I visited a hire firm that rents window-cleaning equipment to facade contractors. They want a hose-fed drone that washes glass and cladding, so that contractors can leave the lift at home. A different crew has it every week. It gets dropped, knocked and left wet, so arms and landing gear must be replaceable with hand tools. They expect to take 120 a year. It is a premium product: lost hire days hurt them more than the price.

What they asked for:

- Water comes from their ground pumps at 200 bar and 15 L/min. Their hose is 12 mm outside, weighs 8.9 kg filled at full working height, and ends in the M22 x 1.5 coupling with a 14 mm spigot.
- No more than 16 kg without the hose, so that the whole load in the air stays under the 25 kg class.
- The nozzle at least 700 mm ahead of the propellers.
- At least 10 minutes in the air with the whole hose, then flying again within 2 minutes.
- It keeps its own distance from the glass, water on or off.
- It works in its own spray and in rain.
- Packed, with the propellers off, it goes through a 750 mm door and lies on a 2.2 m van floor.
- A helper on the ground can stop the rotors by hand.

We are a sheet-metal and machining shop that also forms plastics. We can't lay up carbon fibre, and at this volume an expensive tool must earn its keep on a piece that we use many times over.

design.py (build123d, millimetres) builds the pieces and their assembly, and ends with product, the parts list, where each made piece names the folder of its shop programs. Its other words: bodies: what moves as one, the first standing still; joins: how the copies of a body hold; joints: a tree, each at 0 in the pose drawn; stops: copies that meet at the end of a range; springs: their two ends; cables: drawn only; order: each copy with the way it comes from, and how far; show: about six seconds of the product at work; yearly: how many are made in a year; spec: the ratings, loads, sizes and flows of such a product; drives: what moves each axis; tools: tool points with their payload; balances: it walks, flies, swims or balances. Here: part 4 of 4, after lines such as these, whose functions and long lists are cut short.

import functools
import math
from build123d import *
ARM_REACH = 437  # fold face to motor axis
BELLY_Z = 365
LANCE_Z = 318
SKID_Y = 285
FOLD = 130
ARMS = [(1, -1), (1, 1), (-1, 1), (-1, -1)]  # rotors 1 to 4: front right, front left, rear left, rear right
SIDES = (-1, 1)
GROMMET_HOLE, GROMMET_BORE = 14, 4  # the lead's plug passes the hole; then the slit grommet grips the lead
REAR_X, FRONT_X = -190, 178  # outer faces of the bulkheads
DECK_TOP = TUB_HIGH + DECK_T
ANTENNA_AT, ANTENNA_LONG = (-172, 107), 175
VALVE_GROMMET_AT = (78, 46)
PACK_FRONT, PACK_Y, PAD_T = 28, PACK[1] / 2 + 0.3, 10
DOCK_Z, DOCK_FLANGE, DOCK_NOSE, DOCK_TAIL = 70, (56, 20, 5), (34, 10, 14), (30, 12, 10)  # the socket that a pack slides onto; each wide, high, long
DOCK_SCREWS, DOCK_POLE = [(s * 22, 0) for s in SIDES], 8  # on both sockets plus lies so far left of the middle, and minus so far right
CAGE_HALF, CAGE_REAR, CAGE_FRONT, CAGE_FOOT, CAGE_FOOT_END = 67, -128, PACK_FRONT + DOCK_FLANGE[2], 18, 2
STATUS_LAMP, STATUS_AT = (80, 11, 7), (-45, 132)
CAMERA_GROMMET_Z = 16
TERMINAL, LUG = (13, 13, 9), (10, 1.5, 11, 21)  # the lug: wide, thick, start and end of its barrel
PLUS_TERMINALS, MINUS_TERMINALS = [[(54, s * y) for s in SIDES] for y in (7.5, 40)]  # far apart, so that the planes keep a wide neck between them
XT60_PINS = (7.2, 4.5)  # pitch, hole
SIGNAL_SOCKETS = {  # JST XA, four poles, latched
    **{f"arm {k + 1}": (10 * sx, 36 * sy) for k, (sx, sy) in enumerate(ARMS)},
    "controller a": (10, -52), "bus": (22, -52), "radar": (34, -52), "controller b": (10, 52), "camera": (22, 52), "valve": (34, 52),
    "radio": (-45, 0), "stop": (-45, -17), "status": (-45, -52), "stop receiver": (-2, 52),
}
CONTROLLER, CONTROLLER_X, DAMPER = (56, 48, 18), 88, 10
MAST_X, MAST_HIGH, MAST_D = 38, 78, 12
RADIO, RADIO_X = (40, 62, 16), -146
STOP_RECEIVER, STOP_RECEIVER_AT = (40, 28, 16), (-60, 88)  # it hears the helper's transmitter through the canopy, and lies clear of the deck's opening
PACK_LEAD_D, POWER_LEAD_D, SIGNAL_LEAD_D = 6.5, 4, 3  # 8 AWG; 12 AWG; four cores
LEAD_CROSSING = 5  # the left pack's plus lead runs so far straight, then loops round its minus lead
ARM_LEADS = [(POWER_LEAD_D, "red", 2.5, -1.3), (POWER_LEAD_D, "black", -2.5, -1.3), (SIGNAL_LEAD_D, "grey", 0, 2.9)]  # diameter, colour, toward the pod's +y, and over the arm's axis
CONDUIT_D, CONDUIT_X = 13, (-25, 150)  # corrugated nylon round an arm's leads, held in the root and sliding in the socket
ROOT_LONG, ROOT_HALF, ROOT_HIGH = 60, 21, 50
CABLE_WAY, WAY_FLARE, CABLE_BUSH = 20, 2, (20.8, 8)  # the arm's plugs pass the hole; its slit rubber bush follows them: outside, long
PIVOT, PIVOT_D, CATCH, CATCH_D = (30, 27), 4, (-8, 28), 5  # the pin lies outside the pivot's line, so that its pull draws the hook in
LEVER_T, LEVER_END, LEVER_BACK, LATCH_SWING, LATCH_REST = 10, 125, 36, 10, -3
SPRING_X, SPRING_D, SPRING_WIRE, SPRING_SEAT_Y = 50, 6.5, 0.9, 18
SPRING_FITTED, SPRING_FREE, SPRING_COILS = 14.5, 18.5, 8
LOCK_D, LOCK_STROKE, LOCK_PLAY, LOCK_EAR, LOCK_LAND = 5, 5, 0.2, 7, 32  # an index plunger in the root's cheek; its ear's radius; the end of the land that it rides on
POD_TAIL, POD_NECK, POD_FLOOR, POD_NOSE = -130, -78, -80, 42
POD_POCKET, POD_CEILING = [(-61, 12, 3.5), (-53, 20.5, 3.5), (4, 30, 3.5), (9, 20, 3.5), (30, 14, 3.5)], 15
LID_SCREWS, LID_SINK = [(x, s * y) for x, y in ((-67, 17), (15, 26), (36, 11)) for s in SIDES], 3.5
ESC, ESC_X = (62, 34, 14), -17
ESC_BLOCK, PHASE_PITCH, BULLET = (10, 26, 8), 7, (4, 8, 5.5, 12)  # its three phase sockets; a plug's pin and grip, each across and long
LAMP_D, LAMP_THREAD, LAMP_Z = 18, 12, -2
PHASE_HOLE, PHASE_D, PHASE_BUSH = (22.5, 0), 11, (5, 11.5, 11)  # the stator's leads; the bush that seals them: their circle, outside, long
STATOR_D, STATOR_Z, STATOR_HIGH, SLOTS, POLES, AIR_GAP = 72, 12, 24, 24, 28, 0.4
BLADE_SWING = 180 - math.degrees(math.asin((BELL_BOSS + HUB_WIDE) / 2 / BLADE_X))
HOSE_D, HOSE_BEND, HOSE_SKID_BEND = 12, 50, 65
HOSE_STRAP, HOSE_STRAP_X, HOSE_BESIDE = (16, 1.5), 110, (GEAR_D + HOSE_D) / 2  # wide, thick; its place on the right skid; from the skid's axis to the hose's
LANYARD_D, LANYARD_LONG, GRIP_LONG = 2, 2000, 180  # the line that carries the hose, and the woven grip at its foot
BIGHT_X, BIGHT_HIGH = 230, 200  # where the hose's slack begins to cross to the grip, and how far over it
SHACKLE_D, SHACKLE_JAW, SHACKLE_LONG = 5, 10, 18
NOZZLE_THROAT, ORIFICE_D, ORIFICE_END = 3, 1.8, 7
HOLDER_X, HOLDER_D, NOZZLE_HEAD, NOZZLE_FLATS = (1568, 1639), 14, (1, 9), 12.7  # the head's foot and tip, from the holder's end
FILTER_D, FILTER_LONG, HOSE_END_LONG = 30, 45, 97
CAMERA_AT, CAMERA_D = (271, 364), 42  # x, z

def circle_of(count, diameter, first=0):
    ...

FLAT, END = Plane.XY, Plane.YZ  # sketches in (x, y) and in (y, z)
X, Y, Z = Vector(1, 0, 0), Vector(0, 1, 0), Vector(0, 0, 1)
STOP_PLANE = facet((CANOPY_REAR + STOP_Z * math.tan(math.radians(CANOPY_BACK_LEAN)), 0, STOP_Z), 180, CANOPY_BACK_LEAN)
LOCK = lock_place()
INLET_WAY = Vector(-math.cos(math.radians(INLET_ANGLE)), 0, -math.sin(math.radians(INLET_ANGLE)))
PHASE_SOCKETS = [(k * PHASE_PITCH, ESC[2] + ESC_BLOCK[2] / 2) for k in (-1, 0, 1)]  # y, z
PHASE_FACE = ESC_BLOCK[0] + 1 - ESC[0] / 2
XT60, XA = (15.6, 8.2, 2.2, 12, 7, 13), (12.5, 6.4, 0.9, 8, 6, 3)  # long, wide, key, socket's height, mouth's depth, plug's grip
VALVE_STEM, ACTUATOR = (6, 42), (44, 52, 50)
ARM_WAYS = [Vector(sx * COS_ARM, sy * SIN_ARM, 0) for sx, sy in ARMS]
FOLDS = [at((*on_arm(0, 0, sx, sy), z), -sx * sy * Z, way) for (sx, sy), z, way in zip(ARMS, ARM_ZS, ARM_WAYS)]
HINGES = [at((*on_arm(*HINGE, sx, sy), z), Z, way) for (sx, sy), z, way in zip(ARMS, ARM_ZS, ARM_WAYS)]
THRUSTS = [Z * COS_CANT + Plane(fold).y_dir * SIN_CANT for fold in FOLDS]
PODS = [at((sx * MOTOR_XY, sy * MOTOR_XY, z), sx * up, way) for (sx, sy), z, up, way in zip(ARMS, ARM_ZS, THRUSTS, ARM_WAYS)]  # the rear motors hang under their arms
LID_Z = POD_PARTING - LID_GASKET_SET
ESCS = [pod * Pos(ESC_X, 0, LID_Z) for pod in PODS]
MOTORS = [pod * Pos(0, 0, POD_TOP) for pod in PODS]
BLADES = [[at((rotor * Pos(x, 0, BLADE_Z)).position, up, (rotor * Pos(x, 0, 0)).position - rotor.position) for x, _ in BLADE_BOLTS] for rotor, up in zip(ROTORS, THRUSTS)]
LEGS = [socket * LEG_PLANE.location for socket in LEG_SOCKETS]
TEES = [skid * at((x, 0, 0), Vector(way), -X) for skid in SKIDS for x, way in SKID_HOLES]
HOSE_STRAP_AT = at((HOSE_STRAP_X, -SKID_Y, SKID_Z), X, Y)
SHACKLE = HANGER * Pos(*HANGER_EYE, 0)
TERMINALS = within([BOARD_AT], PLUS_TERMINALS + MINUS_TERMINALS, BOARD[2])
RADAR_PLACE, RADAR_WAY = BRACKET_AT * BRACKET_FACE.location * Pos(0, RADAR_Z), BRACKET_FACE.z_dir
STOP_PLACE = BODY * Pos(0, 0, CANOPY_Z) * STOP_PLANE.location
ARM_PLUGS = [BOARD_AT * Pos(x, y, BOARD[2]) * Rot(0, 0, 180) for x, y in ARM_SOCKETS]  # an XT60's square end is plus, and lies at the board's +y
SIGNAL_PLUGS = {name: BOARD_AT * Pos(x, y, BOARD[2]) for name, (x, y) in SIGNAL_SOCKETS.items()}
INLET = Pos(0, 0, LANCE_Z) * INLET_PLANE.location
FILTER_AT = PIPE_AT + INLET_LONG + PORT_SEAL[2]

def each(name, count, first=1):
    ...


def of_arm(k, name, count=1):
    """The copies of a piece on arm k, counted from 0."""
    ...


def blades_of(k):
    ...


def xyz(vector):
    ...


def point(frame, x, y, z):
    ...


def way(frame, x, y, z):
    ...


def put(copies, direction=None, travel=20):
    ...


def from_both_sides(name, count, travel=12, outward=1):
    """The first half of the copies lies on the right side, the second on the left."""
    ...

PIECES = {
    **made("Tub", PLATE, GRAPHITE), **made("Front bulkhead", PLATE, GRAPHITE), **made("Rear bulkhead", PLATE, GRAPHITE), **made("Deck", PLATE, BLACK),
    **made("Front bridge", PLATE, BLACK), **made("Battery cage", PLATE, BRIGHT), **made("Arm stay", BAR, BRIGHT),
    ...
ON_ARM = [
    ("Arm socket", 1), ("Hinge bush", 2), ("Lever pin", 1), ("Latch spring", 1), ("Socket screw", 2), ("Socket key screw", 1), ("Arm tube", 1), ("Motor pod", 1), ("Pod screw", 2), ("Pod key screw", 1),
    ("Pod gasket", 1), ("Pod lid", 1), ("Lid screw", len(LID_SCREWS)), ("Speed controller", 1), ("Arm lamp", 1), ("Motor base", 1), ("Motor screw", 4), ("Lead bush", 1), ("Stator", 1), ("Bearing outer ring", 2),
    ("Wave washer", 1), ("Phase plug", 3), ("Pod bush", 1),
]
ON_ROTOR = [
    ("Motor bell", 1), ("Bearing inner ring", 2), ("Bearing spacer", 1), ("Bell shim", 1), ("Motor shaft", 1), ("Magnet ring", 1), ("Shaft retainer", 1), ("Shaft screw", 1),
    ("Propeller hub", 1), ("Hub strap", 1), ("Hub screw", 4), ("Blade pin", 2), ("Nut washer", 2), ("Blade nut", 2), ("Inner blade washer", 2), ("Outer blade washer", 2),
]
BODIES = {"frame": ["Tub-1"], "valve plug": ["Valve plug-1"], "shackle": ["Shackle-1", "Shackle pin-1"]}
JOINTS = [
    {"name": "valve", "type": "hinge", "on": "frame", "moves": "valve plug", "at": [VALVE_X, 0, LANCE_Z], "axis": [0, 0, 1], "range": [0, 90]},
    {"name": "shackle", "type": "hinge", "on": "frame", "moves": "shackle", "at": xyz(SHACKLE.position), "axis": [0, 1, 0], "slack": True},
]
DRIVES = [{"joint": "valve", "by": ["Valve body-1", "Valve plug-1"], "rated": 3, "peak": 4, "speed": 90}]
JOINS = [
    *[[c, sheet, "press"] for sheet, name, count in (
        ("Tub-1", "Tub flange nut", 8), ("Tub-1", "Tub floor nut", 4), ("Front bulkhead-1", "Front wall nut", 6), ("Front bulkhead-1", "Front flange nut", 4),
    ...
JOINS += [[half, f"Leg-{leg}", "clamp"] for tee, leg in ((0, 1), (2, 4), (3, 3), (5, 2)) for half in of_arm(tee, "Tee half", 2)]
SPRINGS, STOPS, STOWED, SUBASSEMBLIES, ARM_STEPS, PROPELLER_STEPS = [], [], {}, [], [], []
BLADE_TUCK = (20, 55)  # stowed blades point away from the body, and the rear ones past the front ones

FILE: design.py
for k, (sx, sy) in enumerate(ARMS):
    n, fold, pod, out, up, motor_up = k + 1, FOLDS[k], PODS[k], ARM_WAYS[k], way(FOLDS[k], 0, 0, 1), way(PODS[k], 0, 0, 1)
    one = lambda name, k=k: f"{name}-{k + 1}"
    BODIES[f"arm {n}"] = [c for name, count in ON_ARM for c in of_arm(k, name, count)]
    BODIES[f"latch {n}"], BODIES[f"lock {n}"] = [one("Latch lever")], [one("Plunger pin")]
    BODIES[f"rotor {n}"] = [c for name, count in ON_ROTOR for c in of_arm(k, name, count)]
    stow = {f"rotor {n}": -BLADE_TUCK[sx < 0] * round(up.Z)}
    JOINTS += [
        {"name": f"fold {n}", "type": "hinge", "on": "frame", "moves": f"arm {n}", "at": xyz(HINGES[k].position), "axis": xyz(-up), "range": [0, FOLD],
         "after": stow, "holds_by": [one("Latch lever"), one("Catch pin")]},
        {"name": f"latch {n}", "type": "hinge", "on": f"arm {n}", "moves": f"latch {n}", "at": xyz(point(fold, *PIVOT, 0)), "axis": xyz(-up), "range": [0, LATCH_SWING]},
        {"name": f"lock {n}", "type": "slide", "on": "frame", "moves": f"lock {n}", "at": xyz(point(fold, *LOCK, ROOT_HIGH / 2)), "axis": xyz(up), "range": [0, LOCK_STROKE],
         "holds_by": [one("Plunger body"), one("Plunger pin")]},
        {"name": f"rotor {n}", "type": "hinge", "on": f"arm {n}", "moves": f"rotor {n}", "at": xyz(point(MOTORS[k], 0, 0, STATOR_Z)), "axis": xyz(THRUSTS[k])},
    ]
    for side, blade, place, washer in zip("ab", blades_of(k), BLADES[k], of_arm(k, "Inner blade washer", 2)):
        BODIES[f"blade {n}{side}"] = [blade]
        JOINTS.append({"name": f"blade {n}{side}", "type": "hinge", "on": f"rotor {n}", "moves": f"blade {n}{side}", "at": xyz(place.position), "axis": xyz(THRUSTS[k]),
                       "range": [-round(BLADE_SWING, 1), round(BLADE_SWING, 1)], "holds_by": [washer, blade]})
        stow[f"blade {n}{side}"] = 90 * round(way(place, 1, 0, 0).cross(-out).Z)
    stow[f"latch {n}"], stow[f"lock {n}"] = LATCH_SWING, LOCK_STROKE
    STOWED.update(stow)
    DRIVES.append({"joint": f"rotor {n}", "by": [one("Stator"), one("Magnet ring")], "rated": 3.3, "peak": 5, "speed": 4800 * 6})
    STOPS += [
        {"joint": f"fold {n}", "at": FOLD, "between": [one("Arm socket"), one("Arm root")]},
        {"joint": f"latch {n}", "at": LATCH_SWING, "between": [one("Latch lever"), one("Arm socket")]},
        *[{"joint": f"lock {n}", "at": end, "between": [one("Plunger pin"), one("Plunger body")]} for end in (0, LOCK_STROKE)],
    ]
    SPRINGS.append({"copy": one("Latch spring"), "from": [f"arm {n}", xyz(point(fold, SPRING_X, SPRING_SEAT_Y, 0))],
                    "to": [f"latch {n}", xyz(point(fold, SPRING_X, SPRING_SEAT_Y + SPRING_FITTED, 0))]})
    JOINS += [
        [one("Catch pin"), one("Arm root"), "press"], [one("Hinge clip"), one("Hinge pin"), "snap"], [one("Lever pin"), one("Arm socket"), "press"],
        *[[c, one("Arm socket"), "press"] for c in of_arm(k, "Hinge bush", 2)], [one("Arm tube"), one("Arm socket"), "clamp"], [one("Arm tube"), one("Motor pod"), "clamp"],
        [one("Cable bush"), one("Arm root"), "press"], [one("Pod bush"), one("Motor pod"), "press"], [one("Lead bush"), one("Motor base"), "press"],
        *[[c, one("Speed controller"), "press"] for c in of_arm(k, "Phase plug", 3)],
        [one("Arm lamp"), one("Motor pod"), "glue"],  # thread sealant, against water and vibration
        [one("Speed controller"), one("Pod lid"), "glue"], [one("Stator"), one("Motor base"), "glue"], [one("Magnet ring"), one("Motor bell"), "press"], [one("Motor shaft"), one("Motor bell"), "press"],
        [of_arm(k, "Bearing outer ring", 2)[0], one("Motor base"), "glue"], *[[c, one("Motor shaft"), "press"] for c in of_arm(k, "Bearing inner ring", 2)],
    ]
    outer, inner, bushes = of_arm(k, "Bearing outer ring", 2), of_arm(k, "Bearing inner ring", 2), of_arm(k, "Hinge bush", 2)
    SUBASSEMBLIES += [
        {"group": f"bell {n}", "steps": [put(one("Motor bell")), put(one("Motor shaft"), motor_up, 55), put(one("Magnet ring"), -motor_up, 45)]},
        {"group": f"motor {n}", "steps": [
            put(one("Motor base")), put([outer[0], inner[0]], -motor_up, 12), put([one("Bearing spacer"), one("Wave washer")], motor_up, 40), put([outer[1], inner[1]], motor_up, 10),
            put([one("Stator"), one("Bell shim")], motor_up, 35), put(f"@bell {n}", motor_up, 50), put(one("Shaft retainer"), -motor_up, 6), put(one("Shaft screw"), -motor_up, 15)]},
        {"group": f"lid {n}", "steps": [put(one("Pod lid")), put(one("Speed controller"), motor_up), put(of_arm(k, "Phase plug", 3), out, 12)]},
        {"group": f"arm {n}", "steps": [
            put(one("Motor pod")), put(f"@motor {n}", motor_up, 15), put(one("Lead bush"), -motor_up, 40), put(of_arm(k, "Motor screw", 4), -motor_up, 45), put(one("Arm lamp"), out, 15), put(one("Pod gasket"), -motor_up, 10),
            put(f"@lid {n}", -motor_up, 25), put(of_arm(k, "Lid screw", len(LID_SCREWS)), -motor_up), put(one("Pod bush"), -out, 60), put(one("Arm tube"), -out, 55), put(one("Pod key screw"), motor_up, 10), put(of_arm(k, "Pod screw", 2), motor_up, 30),
            put(one("Arm socket"), -out, 60), put(one("Socket key screw"), up, 10), put(of_arm(k, "Socket screw", 2), up, 30), put(bushes[0], -Z, 15), put(bushes[1], Z, 15),
            put(one("Latch spring"), way(fold, 0, 1, 0), 20), put(one("Latch lever"), way(fold, 0, 1, 0), 20), put(one("Lever pin"), up, 30)]},
        {"group": f"propeller {n}", "steps": [
            put(one("Propeller hub")), put(of_arm(k, "Blade pin", 2), -motor_up, 30), put(of_arm(k, "Inner blade washer", 2), motor_up, 25), put(blades_of(k), motor_up, 30),
            put(of_arm(k, "Outer blade washer", 2), motor_up, 15), put(one("Hub strap"), motor_up, 15), put(of_arm(k, "Nut washer", 2), motor_up, 12), put(of_arm(k, "Blade nut", 2), motor_up, 12)]},
    ]
    ARM_STEPS += [
        put(one("Cable bush"), out, 50), put(f"@arm {n}", out, 50), put(one("Hinge pin"), Z, 60), put(one("Hinge clip"), out, 15), put(one("Catch pin"), -sx * Z, 55),
        put([one("Plunger body"), one("Plunger pin")], up, 15),
    ]
    PROPELLER_STEPS += [put(f"@propeller {n}", motor_up, 15), put(of_arm(k, "Hub screw", 4), motor_up, 30)]

GEAR_STEPS = []
for k, tee in enumerate(TEES):
    across, (first, second) = way(tee, 0, 0, 1), of_arm(k, "Tee half", 2)
    GEAR_STEPS += [
        put(first, across, 15), put(second, -across, 15), put(of_arm(k, "Tee screw", 2), across, 25), put(of_arm(k, "Tee bolt", 2), across, 40),
        put(of_arm(k, "Tee nut", 2) + of_arm(len(TEES) + k, "Tee nut", 2), -across, 15),
    ]

ORDER = [
    *SUBASSEMBLIES,
    {"group": "front wall", "steps": [
        put("Front bulkhead-1"), *from_both_sides("Front wall nut", 2, outward=-1), put(each("Front wall nut", 2, 5) + each("Front flange nut", 2, 3), Z, 8), put(each("Front flange nut", 2), -Z, 8),
        put("Grommet-2", X, 8)]},
    {"group": "rear wall", "steps": [
        put("Rear bulkhead-1"), *from_both_sides("Rear wall nut", 3, outward=-1), put(each("Rear flange nut", 2), -Z, 8), put(each("Door nut", 4), X, 8),
        put(["Status lamp-1", "Door gasket-1"], -X)]},
    {"group": "canopy", "steps": [put("Canopy-1"), put("Stop button-1", STOP_PLANE.z_dir, 30), put("Stop button nut-1", -STOP_PLANE.z_dir, 30)]},
    {"group": "radar", "steps": [put("Radar bracket-1"), put("Radar-1", RADAR_WAY), put(each("Radar screw", 4), -RADAR_WAY)]},
    {"group": "bridge", "steps": [put("Front bridge-1"), *from_both_sides("Bridge side nut", 2, outward=-1), put(each("Bridge front nut", 2), -X, 8), put(each("Bridge nut", 8), Z, 8)]},
    {"group": "board", "steps": [put("Power board-1"), put(each("Battery terminal", 4) + each("Arm outlet", 4) + each("Signal socket", len(SIGNAL_SOCKETS)), Z)]},
    {"group": "cage", "steps": [
        put("Battery cage-1"), put(each("Cage nut", 4), Z, 8), put(each("Standoff", 6), -Z, 12), put(each("Cage pad", 2), -Z), put(each("Battery socket", 2), -X), put(each("Battery socket screw", 4), X),
        put("@board", Z), put(each("Board screw", 6), Z, 30), put(each("Cable lug", 4), Z), put(each("Terminal screw", 4), Z)]},
    {"group": "deck", "steps": [
        put("Deck-1"), put(each("Deck nut", 10), -Z, 8), put(each("Damper", 4) + ["Mast-1", "Radio-1", "Stop receiver-1"], Z), put(each("Damper screw", 4) + ["Mast screw-1"], -Z), put(each("Radio screw", 2), Z, 25),
        put(each("Radio nut", 2), -Z, 10), put(["Flight controller-1", "Satellite receiver-1"], Z), put(each("Controller screw", 4), Z, 25),
        put("@radar", Z), put(each("Bracket screw", 2), Z), put(each("Bracket nut", 2), -Z, 10)]},
    {"group": "door", "steps": [put("Battery door-1"), put("Door pad-1", X), put(each("Door screw", 4), -X), put(each("Door spacer", 4), X)]},
    {"group": "sleeve", "steps": [put("Lance sleeve-1"), put("Root bush-1", -X, 50), put("Sleeve bush-1", X), put("Lance root-1", -X, 50)]},
    {"group": "elbow", "steps": [put("Elbow-1"), put("Port seal-1", X), put("Standpipe-1", X), put("Valve nut-1", X, 25), put(["Valve body-1", "Valve plug-1"], X)]},
    {"group": "lance", "steps": [put("Lance liner-1"), put("Nozzle holder-1", X), put("@sleeve", -X, 1500), put("Valve nut-2", -X), put("Nozzle-1", X)]},
    put("Tub-1"), put(each("Tub flange nut", 8), -Z, 8), put(each("Tub floor nut", 4) + ["Grommet-1"], Z, 8),
    put("@front wall", X, 40), *from_both_sides("Front wall screw", 2), put(each("Front wall screw", 2, 5), -Z),
    put("Arm root-1", ARM_WAYS[0], 80), put("Arm root-2", ARM_WAYS[1], 80), put("@bridge", -X, 400), put(each("Front root bolt", 8), -Z, 65), *from_both_sides("Bridge screw", 2), put(each("Bridge screw", 2, 5), X),
    put(each("Leg socket", 4), -Z), put(each("Leg plate", 2), Z, 10), put(each("Leg socket screw", 8), Z),
    put("Lance rail-1", -Z), put(each("Rail screw", 2), -Z, 25), put("Camera mount-1", Z, 20), put(each("Lance post", 2), -Z, 25),
    put(each("Hanger screw", 2, 3), Z), put(each("Mount screw", 3), Z, 45), put("Mount nut-1", -Z),
    put("@elbow", -Z, 70), put(each("Hanger screw", 2), Z), {"put": ["@lance"], "path": [[9, 0, 0], [0, 0, -40]]}, put(each("Lance cap", 2), -Z), put(each("Cap screw", 4), -Z),
    put("Camera-1", X, 40), *from_both_sides("Camera screw", 1),
    *[put(name, INLET_WAY) for name in ("Port seal-2", "Inlet pipe-1", "Port seal-3", "Filter-1")], put("Valve cover-1", -Z, 140), put(each("Cover screw", 4), -Z),
    put(each("Antenna", 2), -Z), put(each("Antenna nut", 2), Z, 12), put(each("Battery pad", 2), Z), put("@cage", Z, 150), put(each("Cage screw", 4), -Z),
    put(["Arm stay-1", "Arm stay-3"], -X, 100), put(["Arm stay-2", "Arm stay-4"], -X, 100), put(each("Stay screw", 4), -Z), put("@rear wall", -X, 50), *from_both_sides("Rear wall screw", 3),
    put("@deck", Z, 30), put(each("Deck screw", 12), Z), put(each("Arm root", 2, 3), Z), put(each("Rear root bolt", 8), Z, 70), put(each("Root collar", 2), Z, 60),
    *[put(f"Leg-{k + 1}", way(leg_at, 0, 0, 1), 50) for k, leg_at in enumerate(LEGS)],
    *[put([f"Leg key screw-{k + 1}", f"Leg pinch screw-{k + 1}"], sy * X) for k, (_, sy) in enumerate(ARMS)],
    {"group": "skid 1", "steps": [put("Skid-1"), put("Skid plug-1", X), put("Skid plug-4", -X), put("Front sleeve-1", X, 130), put("Rear sleeve-1", -X, 100)]},
    {"group": "skid 2", "steps": [put("Skid-2"), put("Skid plug-2", X), put("Skid plug-3", -X), put("Front sleeve-2", X, 130), put("Rear sleeve-2", -X, 100)]},
    {"group": "crossbar", "steps": [put("Crossbar-1"), put("Hose hanger-1", Y, SKID_Y), put("Hose hanger screw-1", Z)]},
    put("@skid 1", -Z), put("@skid 2", -Z), put("@crossbar", -Z, 30), *GEAR_STEPS,
    put("Hose end-1", INLET_WAY), put("Shackle-1", X), put("Shackle pin-1", -Y, 25), {"put": ["Hose strap-1"], "in_place": "tied"},
    *ARM_STEPS,
    put(each("Arm plug", 4) + each("Signal plug", len(SIGNAL_SOCKETS)), Z, 12), put(["Canopy gasket-1", "Tail gasket-1"], Z), put(each("Canopy spacer", 10), Z), put("@canopy", Z, 125), put(each("Canopy screw", 10), Z),
    put(each("Battery", 2), -X, 230), put("@door", -X),
    *PROPELLER_STEPS,
]


def cable(diameter, colour, *stations):
    """Stations are (point, direction) on the frame, or (body, point, direction)."""
    through = [[s[0] if len(s) == 3 else "frame", xyz(s[-2]), xyz(Vector(s[-1]).normalized())] for s in stations]
    return {"d": diameter, "finish": f"{colour} rubber", "through": through}


def plug_end(place, kind, across=0):
    return point(place, 0, across, kind[3] + kind[5])


def signal(name, *stations, diameter=SIGNAL_LEAD_D):
    return cable(diameter, "grey", (plug_end(SIGNAL_PLUGS[name], XA), Z), *stations)


LAY, LAY_R, LAY_TURNS = (170, 330), 9, 4


def coiled(arm, root, out, shift):
    """Beyond its conduit a wire lies in an open coil inside the tube. The fold draws 67 of conduit out of the socket, and the stiff conduit pushes itself back."""
    steps, stations = 4 * LAY_TURNS, []
    for step in range(steps + 1):
        radial, inside = shift.normalized().rotate(Axis((0, 0, 0), out), 90 * step), min(step, steps - step)
        r, lead = min(LAY_R, shift.length + 3 * inside), (LAY[1] - LAY[0]) / LAY_TURNS
        stations.append((arm, root + out * (LAY[0] + lead * step / 4) + radial * r, out * lead + out.cross(radial) * 2 * math.pi * r * (inside > 0)))
    return stations

def arm_wires(k):
    """Plus, minus and the signal lead, from the board through root, fold and tube to the speed controller; they draw through the pod's bush when its lid comes off."""
    (sx, sy), out, arm, pod, wires = ARMS[k], ARM_WAYS[k], f"arm {k + 1}", PODS[k], []
    aside, root, motor_up = sx * Z.cross(out), FOLDS[k].position, way(pod, 0, 0, 1)  # the rear pods are turned over

    def through_fold(shift):
        return [(root + out * CONDUIT_X[0] + shift, out), (root - out * CABLE_BUSH[1] + shift, out), (arm, root + out * 30 + shift, out), (arm, root + out * CONDUIT_X[1] + shift, out)]

    for diameter, colour, across, lift in ARM_LEADS:
        start = plug_end(ARM_PLUGS[k], XT60, -math.copysign(XT60_PINS[0] / 2, across)) if across else plug_end(SIGNAL_PLUGS[arm], XA)
        shift, y = aside * across + Z * lift, start.Y
        if sx > 0:
            arch = [(Vector(start.X, y, 490), Z)] * (not across) + [(Vector(ARM_PLUGS[k].position.X + 17, y, 504 + lift), X), (Vector(50, y, 499 + lift), (1, 0, -0.25))]
            inside = [*arch, (Vector(88 + lift, y - 4 * sy, 455), (0.1, -0.05 * sy, -1)), (Vector(102, y + 2 * sy, 404 + lift), (0.65, 0.45 * sy, -0.6))]
        else:
            inside = [(Vector(start.X - 3, y + sy, 512), (-0.3, 0.1 * sy, 1))]
        run = [(root + out * -70 + shift, out), *through_fold(shift), *coiled(arm, root, out, shift), *[(arm, root + out * (ARM_REACH + x) + shift, out) for x in (POD_FLOOR, POD_FLOOR + CABLE_BUSH[1])]]
        end = point(pod, ESC_X - ESC[0] / 2, 0, -5) + aside * 2 * across + Z * lift * 0.5
        wires.append(cable(diameter, colour, (start, Z), *inside, *run, (arm, end, out)))
    wires.append(cable(CONDUIT_D, "black", *through_fold(Vector())))  # its inner end is sealed round the leads with silicone
    for (y, z), (a, b) in zip(PHASE_SOCKETS, sorted(circle_of(3, PHASE_BUSH[0]), key=lambda p: p[1])):
        x = PHASE_HOLE[0] + a
        wires.append(cable(POWER_LEAD_D, "black", (arm, point(ESCS[k], PHASE_FACE + BULLET[3], y, z), out), (arm, point(pod, x - 12, 0.7 * y, LID_Z + ESC[2] + 2.2), out),
                           (arm, point(pod, x, b, POD_CEILING), motor_up), (arm, point(MOTORS[k], x, b, STATOR_Z), motor_up)))
    side = way(pod, 0, 1, 0)
    wires.append(cable(2, "grey", (arm, point(pod, -20, ESC[1] / 2, -6), side + out), (arm, point(pod, -2, 24, -6), out), (arm, point(pod, 18, 14, -5), out - 2 * side), (arm, point(pod, POD_NOSE - 9, 0, LAMP_Z), out)))
    return wires


def pack_lead(terminal, pole):
    """From a pack's socket, up round the cage's front, to its lug on the board."""
    lug, s = point(terminal, LUG[3], 0, TERMINAL[2] + PACK_LEAD_D / 2 + 0.2), math.copysign(1, terminal.position.Y)
    tail = Vector(CAGE_FRONT + DOCK_TAIL[2], s * PACK_Y + pole * DOCK_POLE, BELLY_Z + DOCK_Z)
    straight = [tail, tail + X * LEAD_CROSSING] if s > 0 and pole > 0 else [tail]
    rise = Vector(0, lug.Y - tail.Y, lug.Z - tail.Z)
    return cable(PACK_LEAD_D, "red" if pole > 0 else "black", *[(p, X) for p in straight], (straight[-1] + (rise + X * rise.length) / 2, rise), (straight[-1] + rise, -X), (lug, -X))


CONTROLLER_REAR, CONTROLLER_Z = CONTROLLER_X - CONTROLLER[0] / 2, BELLY_Z + DECK_TOP + DAMPER + CONTROLLER[2] / 2
RADIO_FRONT, RADIO_Z = RADIO_X + RADIO[0] / 2, BELLY_Z + DECK_TOP + RADIO[2] / 2
HOSE_EYE, GRIP_EYE = SHACKLE.position, point(SHACKLE, 0, -SHACKLE_LONG, 0)
HOSE_LEAN = Vector(0.18, 0, -1).normalized()  # it hangs plumb while the aircraft leans into its jet
HOSE_START, GRIP_START, GRIP_END = point(INLET, 0, 0, FILTER_AT + FILTER_LONG + HOSE_END_LONG), GRIP_EYE + HOSE_LEAN * LANYARD_LONG, GRIP_EYE + HOSE_LEAN * (LANYARD_LONG + GRIP_LONG)
LOOP_CENTRE = HOSE_START + INLET_WAY.cross(Y) * HOSE_BEND
HOSE_TIE = point(HOSE_STRAP_AT, HOSE_BESIDE, 0, 0)
SLACK_TOP, SLACK_FOOT = HOSE_TIE + (X - Z) * HOSE_SKID_BEND, Vector(BIGHT_X, HOSE_TIE.Y, GRIP_START.Z + BIGHT_HIGH)  # from the skid the hose hangs under its own weight only
SLACK_WAY, BIGHT_WAY = SLACK_FOOT - SLACK_TOP, (GRIP_START - SLACK_FOOT).project_to_plane(FLAT)  # the bight keeps the hose slack while the aircraft pitches and rolls

# Supply rails
#   44.4 V (50.4 full): two 12-cell packs in parallel, each by a blade socket and two 8 AWG leads to bolted terminals; together 72 A in hover with the whole hose, and 240 A for seconds.
#           Each pack has its own switch and fuse. Each speed controller takes it by an XT60 plug and two 12 AWG wires (18 A in hover, 60 A peak),
#           drives its stator by three 12 AWG phase wires with bullet plugs, and feeds its lamp.
#   12 V:   a fused converter, 3 A, with a fuse for each branch: radio, stop receiver, radar, camera, status lamp, and the valve's actuator, whose "open" line two transistors in series switch.
#   5 V:    two converters, each with its own fuse and its own lead to the flight controller, which runs on either, and feeds the satellite receiver. Nothing outside the body is on them but the stop button's contact.
# Signals
#   The flight controller's "bus" lead has the CAN pair, the valve's signal and the divided battery voltage; its second supply lead has the hold line too.
#   Each arm's lead has the CAN pair (throttle out; speed, current and temperature back), the enable line and ground.
#   The stop button and the stop receiver's contact, in series, feed the enable line: either one, opened, switches off all four power stages and shuts the valve. While the aircraft is airborne, and only then,
#   the flight controller's hold line feeds it too, so that no broken contact stops a rotor; there the pilot stops them by radio. They have no brakes or encoders.
#   Radar and status lamp hang on the CAN pair; the camera's video crosses the board to the radio; the radio has its own lead to the controller, and two coaxial leads.
CABLES = [
    *[pack_lead(terminal, 1 if k < len(PLUS_TERMINALS) else -1) for k, terminal in enumerate(TERMINALS)],
    *[wire for k in range(4) for wire in arm_wires(k)],
    *[signal(name, ((x, math.copysign(48, y), 512), (0.5, -0.01 * y, 1)), ((30, y, CONTROLLER_Z), X), ((CONTROLLER_REAR, y, CONTROLLER_Z), X))
      for name, x, y in (("controller a", -42, -12), ("bus", -30, -18), ("controller b", -42, 18))],
    signal("radar", ((-18, -52, 512), (0.4, 0, 1)), ((45, -34, 548), (1, 0.4, 0.1)), (RADAR_PLACE.position, RADAR_WAY)),
    signal("camera", ((-20, 44, 492), (1, -0.6, 0)), ((30, 14, 489), (1, -0.3, 0)), ((86, 1, 455), (0.4, 0, -1)), ((140, 0, BELLY_Z + CAMERA_GROMMET_Z), X), ((205, 0, BELLY_Z + CAMERA_GROMMET_Z), X),
           ((CAMERA_AT[0] - CAMERA_D / 2, 0, CAMERA_AT[1] + 9), (1, 0, -0.2)), diameter=GROMMET_BORE),
    signal("valve", ((-8, 53, 490), X), ((45, 53, 486), (1, 0, -0.2)), ((*VALVE_GROMMET_AT, 420), -Z), ((*VALVE_GROMMET_AT, 290), -Z), ((VALVE_GROMMET_AT[0], ACTUATOR[1] / 2, 274), -Y), diameter=GROMMET_BORE),
    signal("radio", ((-103, 0, 506), Z), ((-117, 0, RADIO_Z), -X), ((RADIO_FRONT, 0, RADIO_Z), -X)),
    signal("stop receiver", ((STOP_RECEIVER_AT[0], 52, 506), Z), ((STOP_RECEIVER_AT[0], 66, RADIO_Z), Y), ((STOP_RECEIVER_AT[0], STOP_RECEIVER_AT[1] - STOP_RECEIVER[1] / 2, RADIO_Z), Y)),
    signal("stop", ((-100, -15, 520), (0.2, 0, 1)), ((-55, -20, 585), X), ((-30, 0, 590), Y), ((-55, 18, 580), (-1, -0.1, -0.3)), ((-120, 0, 538), -X), (point(STOP_PLACE, 0, 0, -26), STOP_PLANE.z_dir)),
    signal("status", ((-124, -48, BELLY_Z + STATUS_AT[1]), -X), ((REAR_X, STATUS_AT[0], BELLY_Z + STATUS_AT[1]), -X)),
    cable(3, "grey", ((RADIO_FRONT, 10, RADIO_Z), X), ((-20, 12, 526), X), ((CONTROLLER_REAR, 12, CONTROLLER_Z), X)),
    cable(3, "black", ((MAST_X + 11, 0, BELLY_Z + DECK_TOP + MAST_HIGH), -Z), ((MAST_X + 11, 0, CONTROLLER_Z + 11), -Z), ((CONTROLLER_REAR, 0, CONTROLLER_Z), X)),
    *[cable(2.5, "black", ((RADIO_FRONT, s * 22, RADIO_Z), X), ((-110, s * 27, 507), -Z), ((-111, s * 45, 486), (0, s, -0.2)), ((-112, s * 100, 468), (-0.1, 0.6 * s, -0.8)),
            ((-120, s * 116, 418), (-0.5, 0, -0.8)), ((-152, s * 114, 396), (-1, -0.2 * s, -0.2)), ((ANTENNA_AT[0], s * ANTENNA_AT[1], BELLY_Z + 9), -Z)) for s in SIDES],
    cable(HOSE_D, "black", (HOSE_START, INLET_WAY), (LOOP_CENTRE - X * HOSE_BEND, -Z), (LOOP_CENTRE - Z * HOSE_BEND - Y * 6, (1, -0.25, 0)), ((0, -50, 48), (0.65, -0.75, -0.05)),
          ((36, -135, 38), (0.25, -1, -0.1)), ((52, -218, 28), (0.15, -1, -0.1)), (HOSE_TIE, X), (SLACK_TOP, SLACK_WAY), (SLACK_FOOT, SLACK_WAY), ((SLACK_FOOT + GRIP_START) / 2, BIGHT_WAY),
          (GRIP_START, HOSE_LEAN), (GRIP_END, HOSE_LEAN), (GRIP_END + HOSE_LEAN * GRIP_LONG, HOSE_LEAN)),
    cable(LANYARD_D, "light grey", (GRIP_EYE, HOSE_LEAN), (GRIP_START, HOSE_LEAN)),  # the lanyard: braided UHMWPE, 3 kN, with a spliced eye at each end
    cable(HOSE_D + 1.5, "black", (GRIP_START, HOSE_LEAN), (GRIP_END, HOSE_LEAN)),  # the woven grip that comes with the hose
]

# At its peak of 5 N m a rotor turns 4400 rpm and lifts 150 N
FULL_THRUST, HOSE_KG, WATER_BAR, JET_FORCE = 150, 8.9, 200, 50
SPIN = {f"rotor {k + 1}": 720 * (-1 if k % 2 == 0 else 1) for k in range(4)}  # each rotor's drag torque presses its arm open
RELEASED = {f"{name} {k + 1}": 0 for name in ("latch", "lock") for k in range(4)}

product = {
    "name": "Hose-fed window-washing quadcopter",
    "yearly": 120,
    "pieces": PIECES,
    "bodies": BODIES,
    "joins": JOINS,
    "joints": JOINTS,
    "stops": STOPS,
    "springs": SPRINGS,
    "drives": DRIVES,
    "tools": [{"on": "Nozzle-1", "at": [HOLDER_X[1] + NOZZLE_HEAD[1], 0, LANCE_Z], "payload_kg": 0}, {"on": "Hose hanger-1", "at": xyz(HOSE_EYE), "payload_kg": HOSE_KG}],
    "balances": True,
    "cables": CABLES,
    "order": ORDER,
    "show": [
        {"move": {**SPIN, "valve": 90}, "seconds": 1.2, "steady": True},
        {"move": {**{name: 2 * turn for name, turn in SPIN.items()}, "valve": 0}, "light": True, "seconds": 1.2, "steady": True},
        {"move": {**{name: 3 * turn for name, turn in SPIN.items()}, "valve": 90}, "seconds": 1.2, "steady": True},
        {"move": {name: value + 3 * SPIN.get(name, 0) for name, value in STOWED.items()}, "seconds": 1},
        {"move": {"fold 1": FOLD, "fold 2": FOLD}, "seconds": 1},
        {"move": {"fold 3": FOLD, "fold 4": FOLD}, "seconds": 1},
        {"move": RELEASED, "seconds": 0.3},
    ],
    "spec": {
        "grams": 16000,
        "loads": [
            *[{"on": f"Motor pod-{k + 1}", "newtons": FULL_THRUST, "way": xyz(THRUSTS[k]), "at": xyz(MOTORS[k].position)} for k in (0, 2)],
            {"on": "Hose hanger-1", "newtons": round(9.81 * HOSE_KG), "way": [0, 0, -1], "at": xyz(HOSE_EYE)},
            {"on": "Nozzle-1", "newtons": JET_FORCE, "way": [-1, 0, 0]}, {"in": "Lance liner-1", "bar": WATER_BAR},
        ],
        "volts": 44.4,
        "flows": [{"of": "water", "bar": WATER_BAR, "in": xyz(point(INLET, 0, 0, FILTER_AT + FILTER_LONG + HOSE_END_LONG - 4)), "out": [HOLDER_X[1] + 1, 0, LANCE_Z],
                   "open": {"valve": 0}, "shut": {"valve": 90}, "bore": ORIFICE_D / 2}],
    },
}
